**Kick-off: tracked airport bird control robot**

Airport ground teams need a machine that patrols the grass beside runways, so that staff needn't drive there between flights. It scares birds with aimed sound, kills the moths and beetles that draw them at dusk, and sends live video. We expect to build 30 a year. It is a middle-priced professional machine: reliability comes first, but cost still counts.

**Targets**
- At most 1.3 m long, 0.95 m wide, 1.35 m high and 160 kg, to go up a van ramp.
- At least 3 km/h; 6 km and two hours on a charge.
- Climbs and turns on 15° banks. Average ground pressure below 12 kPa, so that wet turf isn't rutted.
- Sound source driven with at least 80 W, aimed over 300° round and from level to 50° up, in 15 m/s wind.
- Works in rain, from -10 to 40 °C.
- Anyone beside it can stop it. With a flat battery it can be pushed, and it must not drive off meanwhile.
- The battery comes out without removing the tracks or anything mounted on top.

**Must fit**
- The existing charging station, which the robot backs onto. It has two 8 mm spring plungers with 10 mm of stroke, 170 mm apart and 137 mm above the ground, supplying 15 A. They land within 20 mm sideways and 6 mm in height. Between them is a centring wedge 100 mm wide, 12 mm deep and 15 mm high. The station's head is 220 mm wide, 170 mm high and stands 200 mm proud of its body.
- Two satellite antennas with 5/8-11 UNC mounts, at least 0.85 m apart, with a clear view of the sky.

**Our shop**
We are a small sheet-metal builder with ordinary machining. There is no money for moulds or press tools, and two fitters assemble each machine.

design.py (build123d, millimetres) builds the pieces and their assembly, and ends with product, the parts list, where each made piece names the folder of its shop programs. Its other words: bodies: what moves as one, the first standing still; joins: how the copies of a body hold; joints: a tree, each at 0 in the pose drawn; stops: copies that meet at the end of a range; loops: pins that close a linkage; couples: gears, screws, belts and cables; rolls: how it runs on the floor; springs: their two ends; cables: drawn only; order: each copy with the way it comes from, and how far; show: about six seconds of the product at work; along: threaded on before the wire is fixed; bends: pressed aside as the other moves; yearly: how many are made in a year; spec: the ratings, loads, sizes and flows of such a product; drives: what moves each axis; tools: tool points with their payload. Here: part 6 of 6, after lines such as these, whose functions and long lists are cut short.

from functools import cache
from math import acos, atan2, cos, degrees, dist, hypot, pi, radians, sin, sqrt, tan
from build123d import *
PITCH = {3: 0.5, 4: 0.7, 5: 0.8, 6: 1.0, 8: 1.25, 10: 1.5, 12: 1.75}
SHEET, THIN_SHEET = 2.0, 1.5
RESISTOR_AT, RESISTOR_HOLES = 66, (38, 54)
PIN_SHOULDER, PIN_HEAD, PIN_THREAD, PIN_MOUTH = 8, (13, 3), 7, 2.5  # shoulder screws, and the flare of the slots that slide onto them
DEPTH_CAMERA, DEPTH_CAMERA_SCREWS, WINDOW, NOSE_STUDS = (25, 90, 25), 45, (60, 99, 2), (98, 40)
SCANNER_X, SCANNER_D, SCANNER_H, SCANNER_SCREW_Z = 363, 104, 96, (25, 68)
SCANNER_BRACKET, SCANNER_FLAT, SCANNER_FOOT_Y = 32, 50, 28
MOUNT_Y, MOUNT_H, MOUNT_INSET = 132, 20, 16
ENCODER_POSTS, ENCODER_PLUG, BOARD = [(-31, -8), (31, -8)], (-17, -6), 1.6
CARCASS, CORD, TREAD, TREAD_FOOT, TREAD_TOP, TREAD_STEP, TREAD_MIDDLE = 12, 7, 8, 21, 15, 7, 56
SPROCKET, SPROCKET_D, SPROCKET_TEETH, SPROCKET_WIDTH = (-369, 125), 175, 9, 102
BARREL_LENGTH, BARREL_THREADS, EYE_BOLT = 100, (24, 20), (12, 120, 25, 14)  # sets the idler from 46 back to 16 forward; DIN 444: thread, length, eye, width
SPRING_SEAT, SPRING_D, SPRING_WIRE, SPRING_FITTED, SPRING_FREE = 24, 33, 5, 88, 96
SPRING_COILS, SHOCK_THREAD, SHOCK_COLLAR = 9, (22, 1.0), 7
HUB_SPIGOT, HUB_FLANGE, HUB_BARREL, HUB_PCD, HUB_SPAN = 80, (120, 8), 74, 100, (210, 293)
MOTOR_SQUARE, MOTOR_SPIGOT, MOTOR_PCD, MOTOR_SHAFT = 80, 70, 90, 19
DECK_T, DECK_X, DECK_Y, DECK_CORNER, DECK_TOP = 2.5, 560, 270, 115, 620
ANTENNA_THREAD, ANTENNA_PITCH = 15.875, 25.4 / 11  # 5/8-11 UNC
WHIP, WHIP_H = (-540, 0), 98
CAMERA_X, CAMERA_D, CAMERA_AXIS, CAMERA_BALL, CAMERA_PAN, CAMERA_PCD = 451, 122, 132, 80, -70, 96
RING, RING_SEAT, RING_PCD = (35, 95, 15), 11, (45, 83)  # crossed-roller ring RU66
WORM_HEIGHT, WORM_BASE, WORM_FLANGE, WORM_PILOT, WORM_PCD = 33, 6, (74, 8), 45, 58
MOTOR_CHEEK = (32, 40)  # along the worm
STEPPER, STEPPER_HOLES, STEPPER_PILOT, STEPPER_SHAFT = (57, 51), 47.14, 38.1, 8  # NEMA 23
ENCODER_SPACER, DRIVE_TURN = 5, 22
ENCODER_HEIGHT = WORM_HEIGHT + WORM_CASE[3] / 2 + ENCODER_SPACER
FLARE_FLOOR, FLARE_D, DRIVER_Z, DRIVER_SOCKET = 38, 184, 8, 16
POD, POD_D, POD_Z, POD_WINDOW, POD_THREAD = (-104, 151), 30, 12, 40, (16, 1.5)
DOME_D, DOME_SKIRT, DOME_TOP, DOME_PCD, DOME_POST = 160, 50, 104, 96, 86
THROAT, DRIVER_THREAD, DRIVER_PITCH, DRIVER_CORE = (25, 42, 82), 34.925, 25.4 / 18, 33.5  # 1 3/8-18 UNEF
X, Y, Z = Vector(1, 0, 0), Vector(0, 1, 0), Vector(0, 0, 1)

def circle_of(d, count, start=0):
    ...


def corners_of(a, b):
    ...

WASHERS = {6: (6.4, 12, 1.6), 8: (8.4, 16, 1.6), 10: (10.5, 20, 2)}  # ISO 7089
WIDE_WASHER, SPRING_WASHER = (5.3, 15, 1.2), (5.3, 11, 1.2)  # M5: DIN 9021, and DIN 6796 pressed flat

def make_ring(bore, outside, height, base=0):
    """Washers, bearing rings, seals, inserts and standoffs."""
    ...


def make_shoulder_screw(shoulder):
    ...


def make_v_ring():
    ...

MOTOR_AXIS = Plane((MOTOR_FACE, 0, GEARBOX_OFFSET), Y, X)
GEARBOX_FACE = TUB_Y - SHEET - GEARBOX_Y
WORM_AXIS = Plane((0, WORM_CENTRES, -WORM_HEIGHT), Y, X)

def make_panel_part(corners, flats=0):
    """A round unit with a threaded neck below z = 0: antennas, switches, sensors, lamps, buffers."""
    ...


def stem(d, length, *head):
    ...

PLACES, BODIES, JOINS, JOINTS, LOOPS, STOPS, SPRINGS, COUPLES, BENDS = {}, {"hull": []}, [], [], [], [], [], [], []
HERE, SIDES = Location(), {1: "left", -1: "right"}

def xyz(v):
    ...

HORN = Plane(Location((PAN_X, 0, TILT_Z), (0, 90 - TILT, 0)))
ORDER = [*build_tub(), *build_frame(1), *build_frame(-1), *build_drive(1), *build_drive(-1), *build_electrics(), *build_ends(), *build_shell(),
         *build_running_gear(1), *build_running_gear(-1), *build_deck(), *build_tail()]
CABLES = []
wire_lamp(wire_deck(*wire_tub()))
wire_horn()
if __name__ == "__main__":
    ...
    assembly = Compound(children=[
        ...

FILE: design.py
        *[place * make_shoulder_screw(DECK_T + 0.1) for place in PLACES["Tray pin"]],  # Tray pin
        *[place * make_ring(22, 35, 7) for place in PLACES["Trunnion seal"]],  # Trunnion seal
        *[place * make_v_ring() for place in PLACES["V-ring"]],  # V-ring
        *[place * make_ring(*WASHERS[10]) for place in PLACES["Washer M10"]],  # Washer M10
        *[place * make_ring(*WASHERS[6]) for place in PLACES["Washer M6"]],  # Washer M6
        *[place * make_ring(*WASHERS[8]) for place in PLACES["Washer M8"]],  # Washer M8
        *[place * make_panel_part(stem(16, 13, (50, 0), (56, 4), (56, 15))) for place in PLACES["Weather sensor"]],  # Weather sensor
        *[place * make_panel_part(((0, 15), (52, 15), (50, 34, -18), (0, 36))) for place in PLACES["Weather sensor dome"]],  # Weather sensor dome
        *[place * make_panel_part(stem(12, 11, (17, 0), (17, 12), (12, 14), (12, 26), (7, 30), (6, WHIP_H, -2))) for place in PLACES["Whip antenna"]],  # Whip antenna
        *[place * make_ring(*WIDE_WASHER) for place in PLACES["Wide washer M5"]],  # Wide washer M5
    ])


# ================================================================ the product
STEEL, STAINLESS, SHEET_ALUMINIUM, BAR_ALUMINIUM, STRONG_ALUMINIUM = "mild steel S235", "stainless steel 304", "aluminium 5052-H32", "aluminium 6061-T6", "aluminium 7075-T6"
WHITE, BLACK, GREY, OLIVE, YELLOW, HORN_BLACK, CAMERA_WHITE = "#e4e6e6 paint", "#1d1e20 paint", "#7b838b paint", "#35362f paint", "#f9b915 paint", "#1a1c22 paint", "#dfe2dc paint"
ANODISED, ZINC, BRIGHT, BLACK_PLASTIC = "black anodised aluminium", "zinc steel", "stainless steel", "black plastic"
GEARBOX = "hypoid gearbox size 050, 30:1, 130 N m, 200 N m peak, 92% efficient, hollow shaft 20, output flange 120"
HEAD_GEARBOX = "sealed, greased worm gearbox, 30 centres, 50:1, 17 N m, 70 N m static, hardened worm, throated bronze wheel, hollow shaft 14 on two bearings, NEMA 23 input"
MOTOR = "brushless servo motor 48 V 750 W 3000 rpm 2.4 N m with 24 V spring-applied brake, hand release and encoder"
STEPPER_MOTOR = "stepper motor NEMA 23, 24 V 2.8 A 1 N m"
PAN_SLIP_RING = "pancake slip ring, bore 60 with drive lug, 14 ways of 5 A with 0.5 mm2 leads"
DAMPER = "oil damper with M22x1 body and rod eye, 20 stroke"
SHOCK = "oil shock absorber 131 eye to eye, 20 stroke"
CAMERA = "sealed pan-tilt HD camera 12 V 18 W with stepper motors, belts, home sensors, slip ring and base gasket"
STOP_SWITCH = "emergency stop button 22 mm, two NC contacts, 24 V 6 A"
LATCH = "quarter-turn compression latch, M12 barrel, square key, grip 6"
WEATHER_SENSOR = "light and rain sensor 12 V, M16 neck"
GNSS_ANTENNA = "satellite antenna, 5/8-11 mount"
UV_LAMP = "UV LED lamp 365 nm 12 V 15 W in sealed holder with M10x1 nipple"
SPONGE_STRIP = "self-adhesive hollow EPDM sponge sealing strip 10 x 6"


def made(name, material, finish, *threads):
    return {"folder": name.lower().replace(" ", "_"), "material": material, "finish": finish, **({"threads": list(threads)} if threads else {})}


def bought(name, finish, grams, *threads, **more):
    return {"bought": name, "finish": finish, "grams": grams, **({"threads": list(threads)} if threads else {}), **more}


def thread(d, pitch, z0, z1, point=(0, 0), male=False):
    return {"male": male, "d": d, "pitch": pitch, "from": [*point, z0], "to": [*point, z1]}


def tapped(d, mouth, way, depth):
    return {"male": False, "d": d, "pitch": PITCH[d], "from": xyz(mouth), "to": xyz(Vector(mouth) + way * depth)}


def gearbox_threads(s):
    return ([tapped(8, (x, s * GEARBOX_FACE, z), -Y * s, 10) for x, z in circle_of(HUB_PCD, 4, 45)]
            + [tapped(5, MOTOR_AXIS.from_local_coords(p), -X, 12) for p in circle_of(MOTOR_PCD, 4, 45)])


def head_gearbox_threads():
    return ([tapped(5, p, -Z, WORM_FLANGE[1]) for p in circle_of(WORM_PCD, 4, 45)] + [tapped(3, (*p, ENCODER_SPACER - ENCODER_HEIGHT), Z, 7) for p in ENCODER_POSTS]
            + [tapped(4, WORM_AXIS.from_local_coords((*p, MOTOR_CHEEK[1])), -X, 8) for p in corners_of(STEPPER_HOLES, STEPPER_HOLES)])


def patrol(angle):
    return {"left track": angle, "right track": angle, "roll": round(radians(angle) * (SPROCKET_D / 2 + CORD))}


product = {
    "name": "Tracked airport bird control robot",
    "yearly": 30,
    "pieces": {
        "Tub floor": made("Tub floor", STEEL, BLACK),
        "Tub side left": made("Tub side left", STEEL, BLACK),
        "Tub side right": made("Tub side right", STEEL, BLACK),
        "Tub rim": made("Tub rim", STEEL, BLACK),
        "Bulkhead": made("Bulkhead", STEEL, BLACK),
        "Rear rail": made("Rear rail", STEEL, BLACK),
        "Switch shelf": made("Switch shelf", STEEL, BLACK),
        "Battery tray": made("Battery tray", STEEL, BLACK),
        "Front plate": made("Front plate", SHEET_ALUMINIUM, BLACK),
        "Rear panel": made("Rear panel", SHEET_ALUMINIUM, WHITE),
        "Rear gasket": made("Rear gasket", "foam", "black rubber"),
        "Charge block": made("Charge block", "PA12", BLACK_PLASTIC),
        "Charge contact": made("Charge contact", "brass C360", "brass"),
        "Battery strap": made("Battery strap", STEEL, ZINC),
        "Strap pad": made("Strap pad", "foam", "black rubber"),
        "Board tray": made("Board tray", SHEET_ALUMINIUM, "aluminium"),
        "Control board": made("Control board", "FR4", "green plastic"),
        "Hull side": made("Hull side", SHEET_ALUMINIUM, WHITE),
        "Seat lug": made("Seat lug", SHEET_ALUMINIUM, WHITE),
        "Hull ledge": made("Hull ledge", SHEET_ALUMINIUM, WHITE),
        "Hull back": made("Hull back", SHEET_ALUMINIUM, WHITE),
        "Hull front": made("Hull front", SHEET_ALUMINIUM, WHITE),
        "Hull roof": made("Hull roof", SHEET_ALUMINIUM, WHITE),
        "Front post": made("Front post", SHEET_ALUMINIUM, WHITE),
        "Rear post left": made("Rear post left", SHEET_ALUMINIUM, WHITE),
        "Rear post right": made("Rear post right", SHEET_ALUMINIUM, WHITE),
        "Post cap": made("Post cap", SHEET_ALUMINIUM, WHITE),
        "Bonnet": made("Bonnet", SHEET_ALUMINIUM, WHITE),
        "Bonnet facet": made("Bonnet facet", SHEET_ALUMINIUM, WHITE),
        "Nose": made("Nose", SHEET_ALUMINIUM, WHITE),
        "Nose cover": made("Nose cover", SHEET_ALUMINIUM, WHITE),
        "Depth camera bracket": made("Depth camera bracket", SHEET_ALUMINIUM, WHITE),
        "Pedestal wall": made("Pedestal wall", SHEET_ALUMINIUM, WHITE),
        "Pedestal back": made("Pedestal back", SHEET_ALUMINIUM, WHITE),
        "Pedestal lid": made("Pedestal lid", SHEET_ALUMINIUM, WHITE),
        "Nose window": made("Nose window", "acrylic", "#23262e plastic"),
        "Scanner bracket": made("Scanner bracket", SHEET_ALUMINIUM, WHITE),
        "Scanner post": made("Scanner post", "aluminium 6063-T6", WHITE),
        "Tail cover": made("Tail cover", SHEET_ALUMINIUM, WHITE),
        "Tail cheek": made("Tail cheek", SHEET_ALUMINIUM, WHITE),
        "Hatch frame": made("Hatch frame", SHEET_ALUMINIUM, WHITE),
        "Hatch ledge": made("Hatch ledge", SHEET_ALUMINIUM, WHITE),
        "Hatch": made("Hatch", SHEET_ALUMINIUM, WHITE),
        "Hatch seal": made("Hatch seal", "foam", "black rubber"),
        "Drum gasket": made("Drum gasket", "foam", "black rubber"),
        "Mast gasket": made("Mast gasket", "foam", "black rubber"),
        "Guide strip": made("Guide strip", "acetal (POM)", BLACK_PLASTIC),
        "Receiver hood": made("Receiver hood", "PA12", WHITE),
        "Track frame": made("Track frame", BAR_ALUMINIUM, ANODISED),
        "Side plate left": made("Side plate left", SHEET_ALUMINIUM, OLIVE),
        "Side plate right": made("Side plate right", SHEET_ALUMINIUM, OLIVE),
        "Pivot post": made("Pivot post", STRONG_ALUMINIUM, ANODISED),
        "Roller post": made("Roller post", STRONG_ALUMINIUM, ANODISED),
        "Shock stud": made("Shock stud", "steel C45", ZINC),
        "Tension stud": made("Tension stud", "steel C45", ZINC),
        "Stay": made("Stay", BAR_ALUMINIUM, ANODISED),
        "Pivot sleeve": made("Pivot sleeve", BAR_ALUMINIUM, "aluminium"),
        "Long sleeve": made("Long sleeve", BAR_ALUMINIUM, "aluminium"),
        "Roller sleeve": made("Roller sleeve", BAR_ALUMINIUM, "aluminium"),
        "Distance tube": made("Distance tube", BAR_ALUMINIUM, "aluminium"),
        "Wheel spacer": made("Wheel spacer", BAR_ALUMINIUM, "aluminium"),
        "Bolt collar": made("Bolt collar", STAINLESS, BRIGHT),
        "Shock pin": made("Shock pin", STAINLESS, BRIGHT),
        "Idler guide": made("Idler guide", STAINLESS, BRIGHT),
        "Swing plate": made("Swing plate", SHEET_ALUMINIUM, BLACK),
        "Cranked plate": made("Cranked plate", SHEET_ALUMINIUM, BLACK),
        "Swing web": made("Swing web", SHEET_ALUMINIUM, BLACK),
        "Swing hub": made("Swing hub", BAR_ALUMINIUM, BLACK),
        "Idler arm": made("Idler arm", SHEET_ALUMINIUM, BLACK),
        "Idler hub": made("Idler hub", BAR_ALUMINIUM, BLACK),
        "Pivot bush": made("Pivot bush", "acetal (POM)", BLACK_PLASTIC),
        "Thrust washer": made("Thrust washer", STAINLESS, BRIGHT),
        "Wheel axle": made("Wheel axle", STRONG_ALUMINIUM, "aluminium"),
        "Road wheel": made("Road wheel", BAR_ALUMINIUM, ANODISED),
        "Tyre": made("Tyre", "TPU", "black rubber"),
        "Idler": made("Idler", BAR_ALUMINIUM, ANODISED),
        "Top roller": made("Top roller", BAR_ALUMINIUM, ANODISED),
        "Spring collar": made("Spring collar", BAR_ALUMINIUM, ANODISED),
        "Shock spring": made("Shock spring", "spring steel", "#b3261e paint"),
        "Tension barrel": made("Tension barrel", BAR_ALUMINIUM, ANODISED),
        "Tension spring": made("Tension spring", "spring steel", "#b3261e paint"),
        "Drive hub": made("Drive hub", BAR_ALUMINIUM, ANODISED),
        "Drive shaft": made("Drive shaft", "alloy steel 42CrMo4", ZINC),
        "Shaft sleeve": made("Shaft sleeve", BAR_ALUMINIUM, "aluminium"),
        "Sprocket": made("Sprocket", "PA6", BLACK_PLASTIC),
        "Sprocket hub": made("Sprocket hub", "steel C45", ZINC),
        "End washer": made("End washer", STAINLESS, BRIGHT),
        "Deck floor": made("Deck floor", SHEET_ALUMINIUM, WHITE),
        "Deck ledge": made("Deck ledge", SHEET_ALUMINIUM, WHITE),
        "Deck gasket": made("Deck gasket", "foam", "black rubber"),
        "Equipment tray": made("Equipment tray", SHEET_ALUMINIUM, WHITE),
        "Tray gasket": made("Tray gasket", "foam", "black rubber"),
        "Front doubler": made("Front doubler", SHEET_ALUMINIUM, WHITE),
        "Rear doubler": made("Rear doubler", SHEET_ALUMINIUM, WHITE),
        "Deck wall left": made("Deck wall left", SHEET_ALUMINIUM, WHITE),
        "Deck wall right": made("Deck wall right", SHEET_ALUMINIUM, WHITE),
        "Deck top": made("Deck top", SHEET_ALUMINIUM, WHITE),
        "Deck rib": made("Deck rib", SHEET_ALUMINIUM, WHITE),
        "Vent hood": made("Vent hood", SHEET_ALUMINIUM, WHITE),
        "Vent cheek": made("Vent cheek", SHEET_ALUMINIUM, WHITE),
        "Reflector": made("Reflector", "PET", "#e0362a plastic"),
        "Mast foot": made("Mast foot", BAR_ALUMINIUM, WHITE),
        "Front mast": made("Front mast", "aluminium 6063-T6", WHITE),
        "Rear mast": made("Rear mast", "aluminium 6063-T6", WHITE),
        "Mast head": made("Mast head", BAR_ALUMINIUM, WHITE),
        "Pan drum": made("Pan drum", BAR_ALUMINIUM, GREY),
        "Drum lid": made("Drum lid", BAR_ALUMINIUM, GREY),
        "Pan spindle": made("Pan spindle", STRONG_ALUMINIUM, "aluminium"),
        "Limit dog": made("Limit dog", STEEL, ZINC),
        "Turntable": made("Turntable", BAR_ALUMINIUM, ANODISED),
        "Yoke": made("Yoke", SHEET_ALUMINIUM, BLACK),
        "Trunnion cap": made("Trunnion cap", BAR_ALUMINIUM, ANODISED),
        "Encoder board": made("Encoder board", "FR4", "green plastic"),
        "Horn shell": made("Horn shell", "PA12", HORN_BLACK, *[thread(*POD_THREAD, POD_Z, POD_Z + 12, (POD[0], s * POD[1])) for s in (1, -1)]),
        "Horn flare": made("Horn flare", "PA12", HORN_BLACK, thread(DRIVER_THREAD, DRIVER_PITCH, DRIVER_Z, DRIVER_Z + DRIVER_SOCKET)),
        "Horn dome": made("Horn dome", "PA12", HORN_BLACK),
        "Horn bell": made("Horn bell", "PA12", BLACK_PLASTIC),
        "Horn back": made("Horn back", "PA12", HORN_BLACK),
        "Trunnion housing": made("Trunnion housing", BAR_ALUMINIUM, ANODISED),
        "Drive trunnion": made("Drive trunnion", STRONG_ALUMINIUM, ANODISED),
        "Plain trunnion": made("Plain trunnion", STRONG_ALUMINIUM, ANODISED),
        "Trunnion ring": made("Trunnion ring", BAR_ALUMINIUM, "aluminium"),
        "Lamp base": made("Lamp base", "PA12", YELLOW),
        "Tube foot": made("Tube foot", "PA12", BLACK_PLASTIC),
        "Lamp rod": made("Lamp rod", STAINLESS, BRIGHT),
        "Grid wire": made("Grid wire", STAINLESS, BRIGHT),
        "Outer grid ring": made("Outer grid ring", STAINLESS, BRIGHT),
        "Inner grid ring": made("Inner grid ring", STAINLESS, BRIGHT),
        "Grid insulator": made("Grid insulator", "PTFE", "white plastic"),
        "Lamp floor": made("Lamp floor", "PA12", YELLOW),
        "Lamp cap": made("Lamp cap", "PA12", YELLOW),
        "Amplifier": bought("class D audio amplifier 100 W into 8 ohm, 24 V supply with step-up stage", ANODISED, 450),
        "Antenna base": bought(GNSS_ANTENNA, "#d8b46a paint", 110, thread(ANTENNA_THREAD, ANTENNA_PITCH, 0, 17)),
        "Antenna dome": bought(GNSS_ANTENNA, "white plastic", 60),
        "Battery": bought("LiFePO4 battery 48 V 25 Ah 60 A with BMS protection, fused and switched charge port, thermistor and heater", "#27447a plastic", 11500),
        "Bearing 6003 inner": {"bought": "BEARING 6003", "finish": "steel"},
        "Bearing 6003 outer": {"bought": "BEARING 6003", "finish": "steel"},
        "Bearing 6004 inner": bought("ball bearing 6004-2RS C3 20x42x12", "steel", 24, material="bearing steel 100Cr6"),
        "Bearing 6004 outer": bought("ball bearing 6004-2RS C3 20x42x12", "steel", 45, material="bearing steel 100Cr6"),
        "Bearing 6206 inner": bought("ball bearing 6206-2RS 30x62x16", "steel", 70, material="bearing steel 100Cr6"),
        "Bearing 6206 outer": bought("ball bearing 6206-2RS 30x62x16", "steel", 130, material="bearing steel 100Cr6"),
        "Black screw M10x25": {"bought": "ISO4762 M10x25", "finish": BLACK},
        "Board spacer": bought("spacer 3.2 x 6 x 5", "brass", 0.9),
        "Brake release": bought("twist-lock pull knob for two Bowden cables, with interlock switch of two positive-opening NC contacts 24 V 6 A, M22 neck", "yellow plastic", 90, thread(22, 1.5, 0, -20, male=True)),
        "Braking resistor": bought("braking resistor 10 ohm 100 W", "aluminium", 150, *[thread(5, 0.8, 0, 5, p) for p in corners_of(*RESISTOR_HOLES)]),
        "Button screw M3x12": {"bought": "ISO7380 M3x12", "finish": BRIGHT},
        "Button screw M3x16": {"bought": "ISO7380 M3x16", "finish": BRIGHT},
        "Button screw M3x6": {"bought": "ISO7380 M3x6", "finish": BRIGHT},
        "Button screw M4x10": {"bought": "ISO7380 M4x10", "finish": BRIGHT},
        "Button screw M4x16": {"bought": "ISO7380 M4x16", "finish": BRIGHT},
        "Button screw M4x8": {"bought": "ISO7380 M4x8", "finish": BRIGHT},
        "Button screw M5x10": {"bought": "ISO7380 M5x10", "finish": BRIGHT},
        "Button screw M5x12": {"bought": "ISO7380 M5x12", "finish": BRIGHT},
        "Button screw M5x20": {"bought": "ISO7380 M5x20", "finish": BRIGHT},
        "Button screw M5x8": {"bought": "ISO7380 M5x8", "finish": BRIGHT},
        "Button screw M6x10": {"bought": "ISO7380 M6x10", "finish": BRIGHT},
        "Button screw M6x12": {"bought": "ISO7380 M6x12", "finish": BRIGHT},
        "Button screw M6x14": {"bought": "ISO7380 M6x14", "finish": BRIGHT},
        "Button screw M8x25": {"bought": "ISO7380 M8x25", "finish": BRIGHT},
        "Cable clip": bought("nylon P-clip 9", BLACK_PLASTIC, 1.5),
        "Cable lug": bought("tinned copper cable lug, angled, 4 mm2, M5", "steel", 3, material="copper"),
        "Cable tie": bought("nylon cable tie 4", "white plastic", 0.3),
        "Camera ball": bought(CAMERA, "#b9bcb8 paint", 600),
        "Camera base": bought(CAMERA, CAMERA_WHITE, 450, *[thread(5, 0.8, 0, 9, p) for p in circle_of(CAMERA_PCD, 4, 45)]),
        "Camera body": bought(CAMERA, CAMERA_WHITE, 750),
        "Camera light": bought(CAMERA, "#30353d plastic", 2, material="glass"),
        "Camera wide window": bought(CAMERA, "#1b1d20 plastic", 1, material="glass"),
        "Camera window": bought(CAMERA, "#8d97ad plastic", 8, material="glass"),
        "Cap screw M10x16": {"bought": "ISO4762 M10x16", "finish": BRIGHT},
        "Cap screw M10x25": {"bought": "ISO4762 M10x25", "finish": BRIGHT},
        "Cap screw M10x35": {"bought": "ISO4762 M10x35", "finish": BRIGHT},
        "Cap screw M4x12": {"bought": "ISO4762 M4x12", "finish": BRIGHT},
        "Cap screw M4x25": {"bought": "ISO4762 M4x25", "finish": BRIGHT},
        "Cap screw M4x50": {"bought": "ISO4762 M4x50", "finish": BRIGHT},
        "Cap screw M5x12": {"bought": "ISO4762 M5x12", "finish": BRIGHT},
        "Cap screw M5x20": {"bought": "ISO4762 M5x20", "finish": BRIGHT},
        "Cap screw M5x50": {"bought": "ISO4762 M5x50", "finish": BRIGHT},
        "Cap screw M6x14": {"bought": "ISO4762 M6x14", "finish": BRIGHT},
        "Cap screw M8x16": {"bought": "ISO4762 M8x16", "finish": BRIGHT},
        "Cap screw M8x20": {"bought": "ISO4762 M8x20", "finish": BRIGHT},
        "Cap screw M8x25": {"bought": "ISO4762 M8x25", "finish": BRIGHT},
        "Cap screw M8x30": {"bought": "ISO4762 M8x30", "finish": BRIGHT},
        "Cap screw M8x55": {"bought": "ISO4762 M8x55", "finish": BRIGHT},
        "Cheek pin": bought("shoulder screw M6, shoulder 8 x 4, A2", BRIGHT, 6, thread(6, 1, 0, -PIN_THREAD, male=True), material=STAINLESS),
        "Clinch nut M3": {"bought": "CLINCH M3", "finish": BRIGHT},
        "Clinch nut M4": {"bought": "CLINCH M4", "finish": BRIGHT},
        "Clinch nut M5": {"bought": "CLINCH M5", "finish": BRIGHT},
        "Clinch nut M6": {"bought": "CLINCH M6", "finish": BRIGHT},
        "Clinch stud": {"bought": "STUD M3x10", "finish": WHITE},
        "Computer": bought("fanless computer 12 V 25 W with CAN and audio player", ANODISED, 1000),
        "Contactor": bought("DC contactor 48 V 100 A, 24 V coil", BLACK_PLASTIC, 350),
        "Converter 12 V": bought("DC-DC converter 48 V to 12 V 10 A, fused", "aluminium", 270),
        "Converter 24 V": bought("DC-DC converter 48 V to 24 V 15 A, fused", "aluminium", 300),
        "Damper body": bought(DAMPER, ANODISED, 105, thread(*SHOCK_THREAD, SPRING_SEAT - BARREL_THREADS[1], 40, male=True)),
        "Damper rod": bought(DAMPER, "steel", 70),
        "Depth camera": bought("stereo depth camera USB 5 V 3 W", "aluminium", 72, *[thread(3, 0.5, 25, 20, (0, s * DEPTH_CAMERA_SCREWS / 2)) for s in SIDES]),
        "Docking receiver": bought("infrared docking receiver 5 V", "#5a1a1c plastic", 12),
        "Dowel pin": {"bought": "ISO2338 5x12", "finish": BRIGHT},
        "Drain valve": bought("one-way drain plug M12x1.5 with slotted neck", BLACK_PLASTIC, 3, thread(12, 1.5, 0, -6, male=True)),
        "Drive brake": bought(MOTOR, GREY, 650),
        "Drive encoder": bought(MOTOR, BLACK_PLASTIC, 100),
        "Drive rotor": bought(MOTOR, "steel", 850),
        "Drive stator": bought(MOTOR, BLACK, 1800),
        "Elbow plug": bought("keyed 14-pole socket M16 with O-ring and angled plug for a 9 mm lead of 0.5 mm2 cores, 5 A", "chrome", 45, thread(16, 1.5, 0, -9, male=True)),
        "Encoder magnet": bought("diametric magnet 6 x 2.5", "steel", 0.5),
        "Eye bolt": bought("eye bolt DIN 444 LB M12x120, A2", BRIGHT, 120, thread(12, PITCH[12], 20, EYE_BOLT[1], male=True), material=STAINLESS),
        "Gearbox left": bought(GEARBOX, "#3f5f8f paint", 3280, *gearbox_threads(1)),
        "Gearbox right": bought(GEARBOX, "#3f5f8f paint", 3280, *gearbox_threads(-1)),
        "Gearbox wheel": bought(GEARBOX, "steel", 540),
        "Gearbox pinion": bought(GEARBOX, "steel", 280),
        "Gland M12": {"bought": "GLAND M12", "finish": "grey plastic"},

        "Gland M16": {"bought": "GLAND M16", "finish": "chrome"},
        "Grid transformer": bought("potted grid supply 12 V to 4 kV, 10 mA limit", BLACK_PLASTIC, 190),
        "Grommet": bought("cable grommet 8 x 2, bore 3", "black rubber", 0.5, material="rubber EPDM"),
        "Head gearbox": bought(HEAD_GEARBOX, "aluminium", 480, *head_gearbox_threads()),
        "Head gearbox wheel": bought(HEAD_GEARBOX, "bronze", 190),
        "Head gearbox worm": bought(HEAD_GEARBOX, "steel", 110),
        "Hinge frame leaf": bought("stainless torque hinge 26 x 38, 0.5 N m", BRIGHT, 8),
        "Hinge hatch leaf": bought("stainless torque hinge 26 x 38, 0.5 N m", BRIGHT, 7),
        "Holder nut": bought("lamp nut M10x1", BRIGHT, 2, thread(10, 1, 0, 3)),
        "Horn driver": bought("compression driver 100 W 8 ohm, 1 3/8-18 thread", GREY, 1500, thread(DRIVER_THREAD, DRIVER_PITCH, 0, -15, male=True)),
        "Horn microphone": bought("monitor microphone probe M16, 5 V", BLACK_PLASTIC, 30, thread(16, 1.5, 0, -11, male=True)),
        "Horn plug": bought("keyed 14-pole socket M16 with O-ring and plug for a 9 mm lead of 0.5 mm2 cores, 5 A", BRIGHT, 45, thread(16, 1.5, 0, -11, male=True)),
        "Hub O-ring": {"bought": "ORING 75x2.5", "finish": "black rubber"},
        "Insert M5": {"bought": "INSERT M5x8", "finish": "brass"},
        "Key 5x5x18": bought("parallel key DIN 6885 A 5x5x18", "steel", 3.4, material="steel C45"),
        "Key 6x6x45": bought("parallel key DIN 6885 A 6x6x45", "steel", 12.2, material="steel C45"),
        "Key 8x7x32": bought("parallel key DIN 6885 A 8x7x32", "steel", 13.4, material="steel C45"),
        "Lamp driver": bought("potted LED lamp driver 12 V 20 W", "white plastic", 90),
        "Lamp holder": bought(UV_LAMP, "#ddd6c4 plastic", 60, thread(10, 1, 0, -11, male=True)),
        "Lamp terminal": bought("plug-in terminal block, four poles, 12 V 6 A", "grey plastic", 20),
        "Lamp tube": bought(UV_LAMP, "#e4e0f5 plastic", 70),
        "Latch barrel": bought(LATCH, BRIGHT, 8, thread(12, 1.5, -SHEET, 4, male=True)),
        "Latch cam": bought(LATCH, BRIGHT, 7),
        "Limit switch": bought("inductive limit sensor 24 V with M4 stud", "steel", 6, thread(4, 0.7, 0, -8, male=True)),
        "Main fuse": bought("panel fuse holder with 60 A 80 V fuse, M22 neck", BLACK_PLASTIC, 50, thread(22, 1.5, 0, -20, male=True)),
        "Main switch": bought("battery isolator switch 48 V 100 A, M22 neck", "red plastic", 120, thread(22, 1.5, 0, -20, male=True)),
        "Marker lamp": bought("LED marker lamp 12 V 1 W, M12 neck", "clear", 12, thread(12, 1.5, 0, -10, male=True)),
        "Motor driver": bought("brushless servo driver 48 V 20 A, 45 A peak, CAN, safe torque off, brake output and chopper", ANODISED, 420),
        "Nut M3": {"bought": "ISO4032 M3", "finish": BRIGHT},
        "Pan buffer": bought("rubber buffer 10 x 24 with M4 stud", "black rubber", 5, thread(4, 0.7, 0, -8, male=True)),
        "Panel nut M12": bought("panel lock nut M12x1.5", BRIGHT, 1.8, thread(12, 1.5, 0, 3)),
        "Panel nut M16": bought("panel lock nut M16x1.5", BRIGHT, 2.5, thread(16, 1.5, 0, 3)),
        "Panel nut M22": bought("panel lock nut M22x1.5", BRIGHT, 5.5, thread(22, 1.5, 0, 3)),
        "Pressure vent": bought("membrane pressure vent M12x1.5", BLACK_PLASTIC, 3, thread(12, 1.5, 0, -8, male=True)),
        "Rod antenna": bought("glass-fibre rod antenna 5G, N bulkhead M16", "#dfe3e0 plastic", 130, thread(16, 1.5, 0, -13, male=True)),
        "Roller ring inner": bought("crossed-roller bearing RU66 35x95x15", "steel", 280, *[thread(4, 0.7, 0, RING[2], p) for p in circle_of(RING_PCD[0], 8, 22.5)]),
        "Roller ring outer": bought("crossed-roller bearing RU66 35x95x15", "steel", 340),
        "Router": bought("5G and Wi-Fi router 12 V 6 W", GREY, 250),
        "Rubber mount": bought("anti-vibration mount 20 x 20, M6 stud and M6 female", "black rubber", 16, thread(6, 1, 0, -10, male=True), thread(6, 1, MOUNT_H, MOUNT_H - 8.5)),
        "Safety relay": bought("two-channel safety relay 24 V, six contacts of 12 A", "yellow plastic", 140),
        "Satellite receiver": bought("dual-antenna RTK receiver with inertial sensor 12 V 3 W", GREY, 220),
        "Scanner": bought("16-line laser scanner 12 V 9 W, IP67", "#141516 plastic", 850, *[tapped(5, (0, s * SCANNER_FLAT, z), -Y * s, 8) for s in SIDES for z in SCANNER_SCREW_Z]),
        "Scanner grommet": bought("cable grommet 12 x 6, bore 6", "black rubber", 1, material="rubber EPDM"),
        "Sealing washer": bought("bonded sealing washer M5", BRIGHT, 0.4),
        "Set screw M8x30": {"bought": "ISO4026 M8x30", "finish": BRIGHT},
        "Shaft nut": bought("self-locking bearing nut KM6 M30x1.5", "steel", 43, thread(30, 1.5, 0, 7)),
        "Shaft seal": bought("double-lip shaft seal 38x62x7", "black rubber", 22, material="rubber NBR"),
        "Shock body": bought(SHOCK, ANODISED, 110, thread(*SHOCK_THREAD, 14, 40, male=True)),
        "Shock rod": bought(SHOCK, "steel", 70),
        "Skirt gasket": bought(f"{SPONGE_STRIP}, 2160 long", "black rubber", 45, material="foam"),
        "Slip ring rotor": bought(PAN_SLIP_RING, BLACK_PLASTIC, 70),
        "Slip ring stator": bought(PAN_SLIP_RING, ANODISED, 190),
        "Spring washer M5": bought("conical washer DIN 6796 M5, A2", BRIGHT, 0.7, material=STAINLESS),
        "Standoff": {"bought": "STANDOFF M3x10", "finish": BRIGHT},
        "Standoff M5x3": {"bought": "STANDOFF M5x3", "finish": BRIGHT},
        "Standoff M5x4": {"bought": "STANDOFF M5x4", "finish": BRIGHT},
        "Stepper case": bought(STEPPER_MOTOR, BLACK, 480),
        "Stepper driver": bought("CAN stepper driver 24 V 4 A with encoder and limit inputs", BLACK, 200),
        "Stepper rotor": bought(STEPPER_MOTOR, "steel", 200),
        "Stop button collar": bought(STOP_SWITCH, "yellow plastic", 45, thread(22, 1.5, 0, -20, male=True)),
        "Stop button head": bought(STOP_SWITCH, "#c9262c plastic", 15),
        "Tail seal": bought(f"{SPONGE_STRIP}, 730 long", "black rubber", 15, material="foam"),
        "Tapping screw 2.9x13": {"bought": "TAPPING 2.9x13", "finish": BRIGHT},
        "Tapping screw 2.9x16": {"bought": "TAPPING 2.9x16", "finish": BRIGHT},
        "Tapping screw 2.9x9.5": {"bought": "TAPPING 2.9x9.5", "finish": BRIGHT},
        "Terminal block": bought("fused terminal block 48 V 60 A", "grey plastic", 130),
        "Thick washer M8": bought("washer DIN 7349 M8, A2, 200 HV", BRIGHT, 9, material=STAINLESS),
        "Thin nut M12": {"bought": "ISO4035 M12", "finish": BRIGHT},
        "Track": bought("endless corded rubber track 150 x 66 x 33", "#2b2c2e rubber", 6600, material="rubber NR"),
        "Tray pin": bought("shoulder screw M6, shoulder 8 x 2.6, A2", BRIGHT, 5.5, thread(6, 1, 0, -PIN_THREAD, male=True), material=STAINLESS),
        "Trunnion seal": bought("lip shaft seal 22x35x7", "black rubber", 7, material="rubber NBR"),
        "V-ring": bought("V-ring seal VA 60", "black rubber", 6, material="rubber NBR"),
        "Washer M10": {"bought": "ISO7089 M10", "finish": BRIGHT},
        "Washer M6": {"bought": "ISO7089 M6", "finish": BRIGHT},
        "Washer M8": {"bought": "ISO7089 M8", "finish": BRIGHT},
        "Weather sensor": bought(WEATHER_SENSOR, BLACK_PLASTIC, 45, thread(16, 1.5, 0, -13, male=True)),
        "Weather sensor dome": bought(WEATHER_SENSOR, "#cfe4cb plastic", 15),
        "Whip antenna": bought("Wi-Fi whip antenna, bulkhead M12", BLACK_PLASTIC, 22, thread(12, 1.5, 0, -11, male=True)),
        "Wide washer M5": bought("washer DIN 9021 M5, A2", BRIGHT, 1.5, material=STAINLESS),
    },
    "bodies": BODIES,
    # Screws and set screws in the running gear, the drives and the horn head, the shoulder screws, and the dampers in their barrels, are set with thread-locking compound, which is not listed
    # Track frames, front plate, nose cover, charging block and contacts, post caps, drum lid and the horn's flanges are bedded in non-setting sealant, which is not drawn
    "joins": JOINS,
    "joints": JOINTS,
    "stops": STOPS,
    "loops": LOOPS,
    "couples": COUPLES,
    "springs": SPRINGS,
    "bends": BENDS,
    "drives": [
        *[{"joint": f"{side} track", "by": [f"Drive stator-{n}", f"Drive rotor-{n}"], "rated": 40, "peak": 80, "speed": 600, "brake": True} for n, side in enumerate(SIDES.values(), 1)],
        {"joint": "horn pan", "by": ["Stepper case-1", "Stepper rotor-1"], "rated": 8, "peak": 16, "speed": 30},
        {"joint": "horn tilt", "by": ["Stepper case-2", "Stepper rotor-2"], "rated": 10, "peak": 16, "speed": 20},
        {"joint": "camera pan", "by": ["Camera base-1", "Camera body-1"], "rated": 0.8, "peak": 1.5, "speed": 60},
        {"joint": "camera tilt", "by": ["Camera body-1", "Camera ball-1"], "rated": 0.5, "peak": 1, "speed": 40}],
    "tools": [{"on": "Horn dome-1", "at": xyz(HORN.offset(DOME_TOP).origin), "payload_kg": 0}],
    "cables": CABLES,
    "order": ORDER,
    "rolls": {"along": [1, 0, 0], "wheels": []},
    "show": [
        {"move": {**patrol(270), "camera pan": -CAMERA_PAN, "camera tilt": 30}, "seconds": 1.5, "steady": True},
        {"move": {"horn pan": 100, "horn tilt": -35, "camera pan": 100 - CAMERA_PAN, "camera tilt": 10}, "seconds": 1.5},
        {"light": True, "seconds": 0.5},
        {"move": {"horn pan": -90, "horn tilt": 15, "camera pan": -90 - CAMERA_PAN, "camera tilt": 60}, "seconds": 2},
        {"move": {**patrol(0), "horn pan": 0, "horn tilt": 0, "camera pan": 0, "camera tilt": 0}, "seconds": 1.5}],
    "spec": {"grams": 120000, "size": [1155, 824, 1238], "volts": 48, "watts": 1700, "run_hours": 2, "hot": {"Battery-1": 45},
             "loads": [{"joint": f"{side} track", "newton_metres": 80} for side in SIDES.values()]},
}
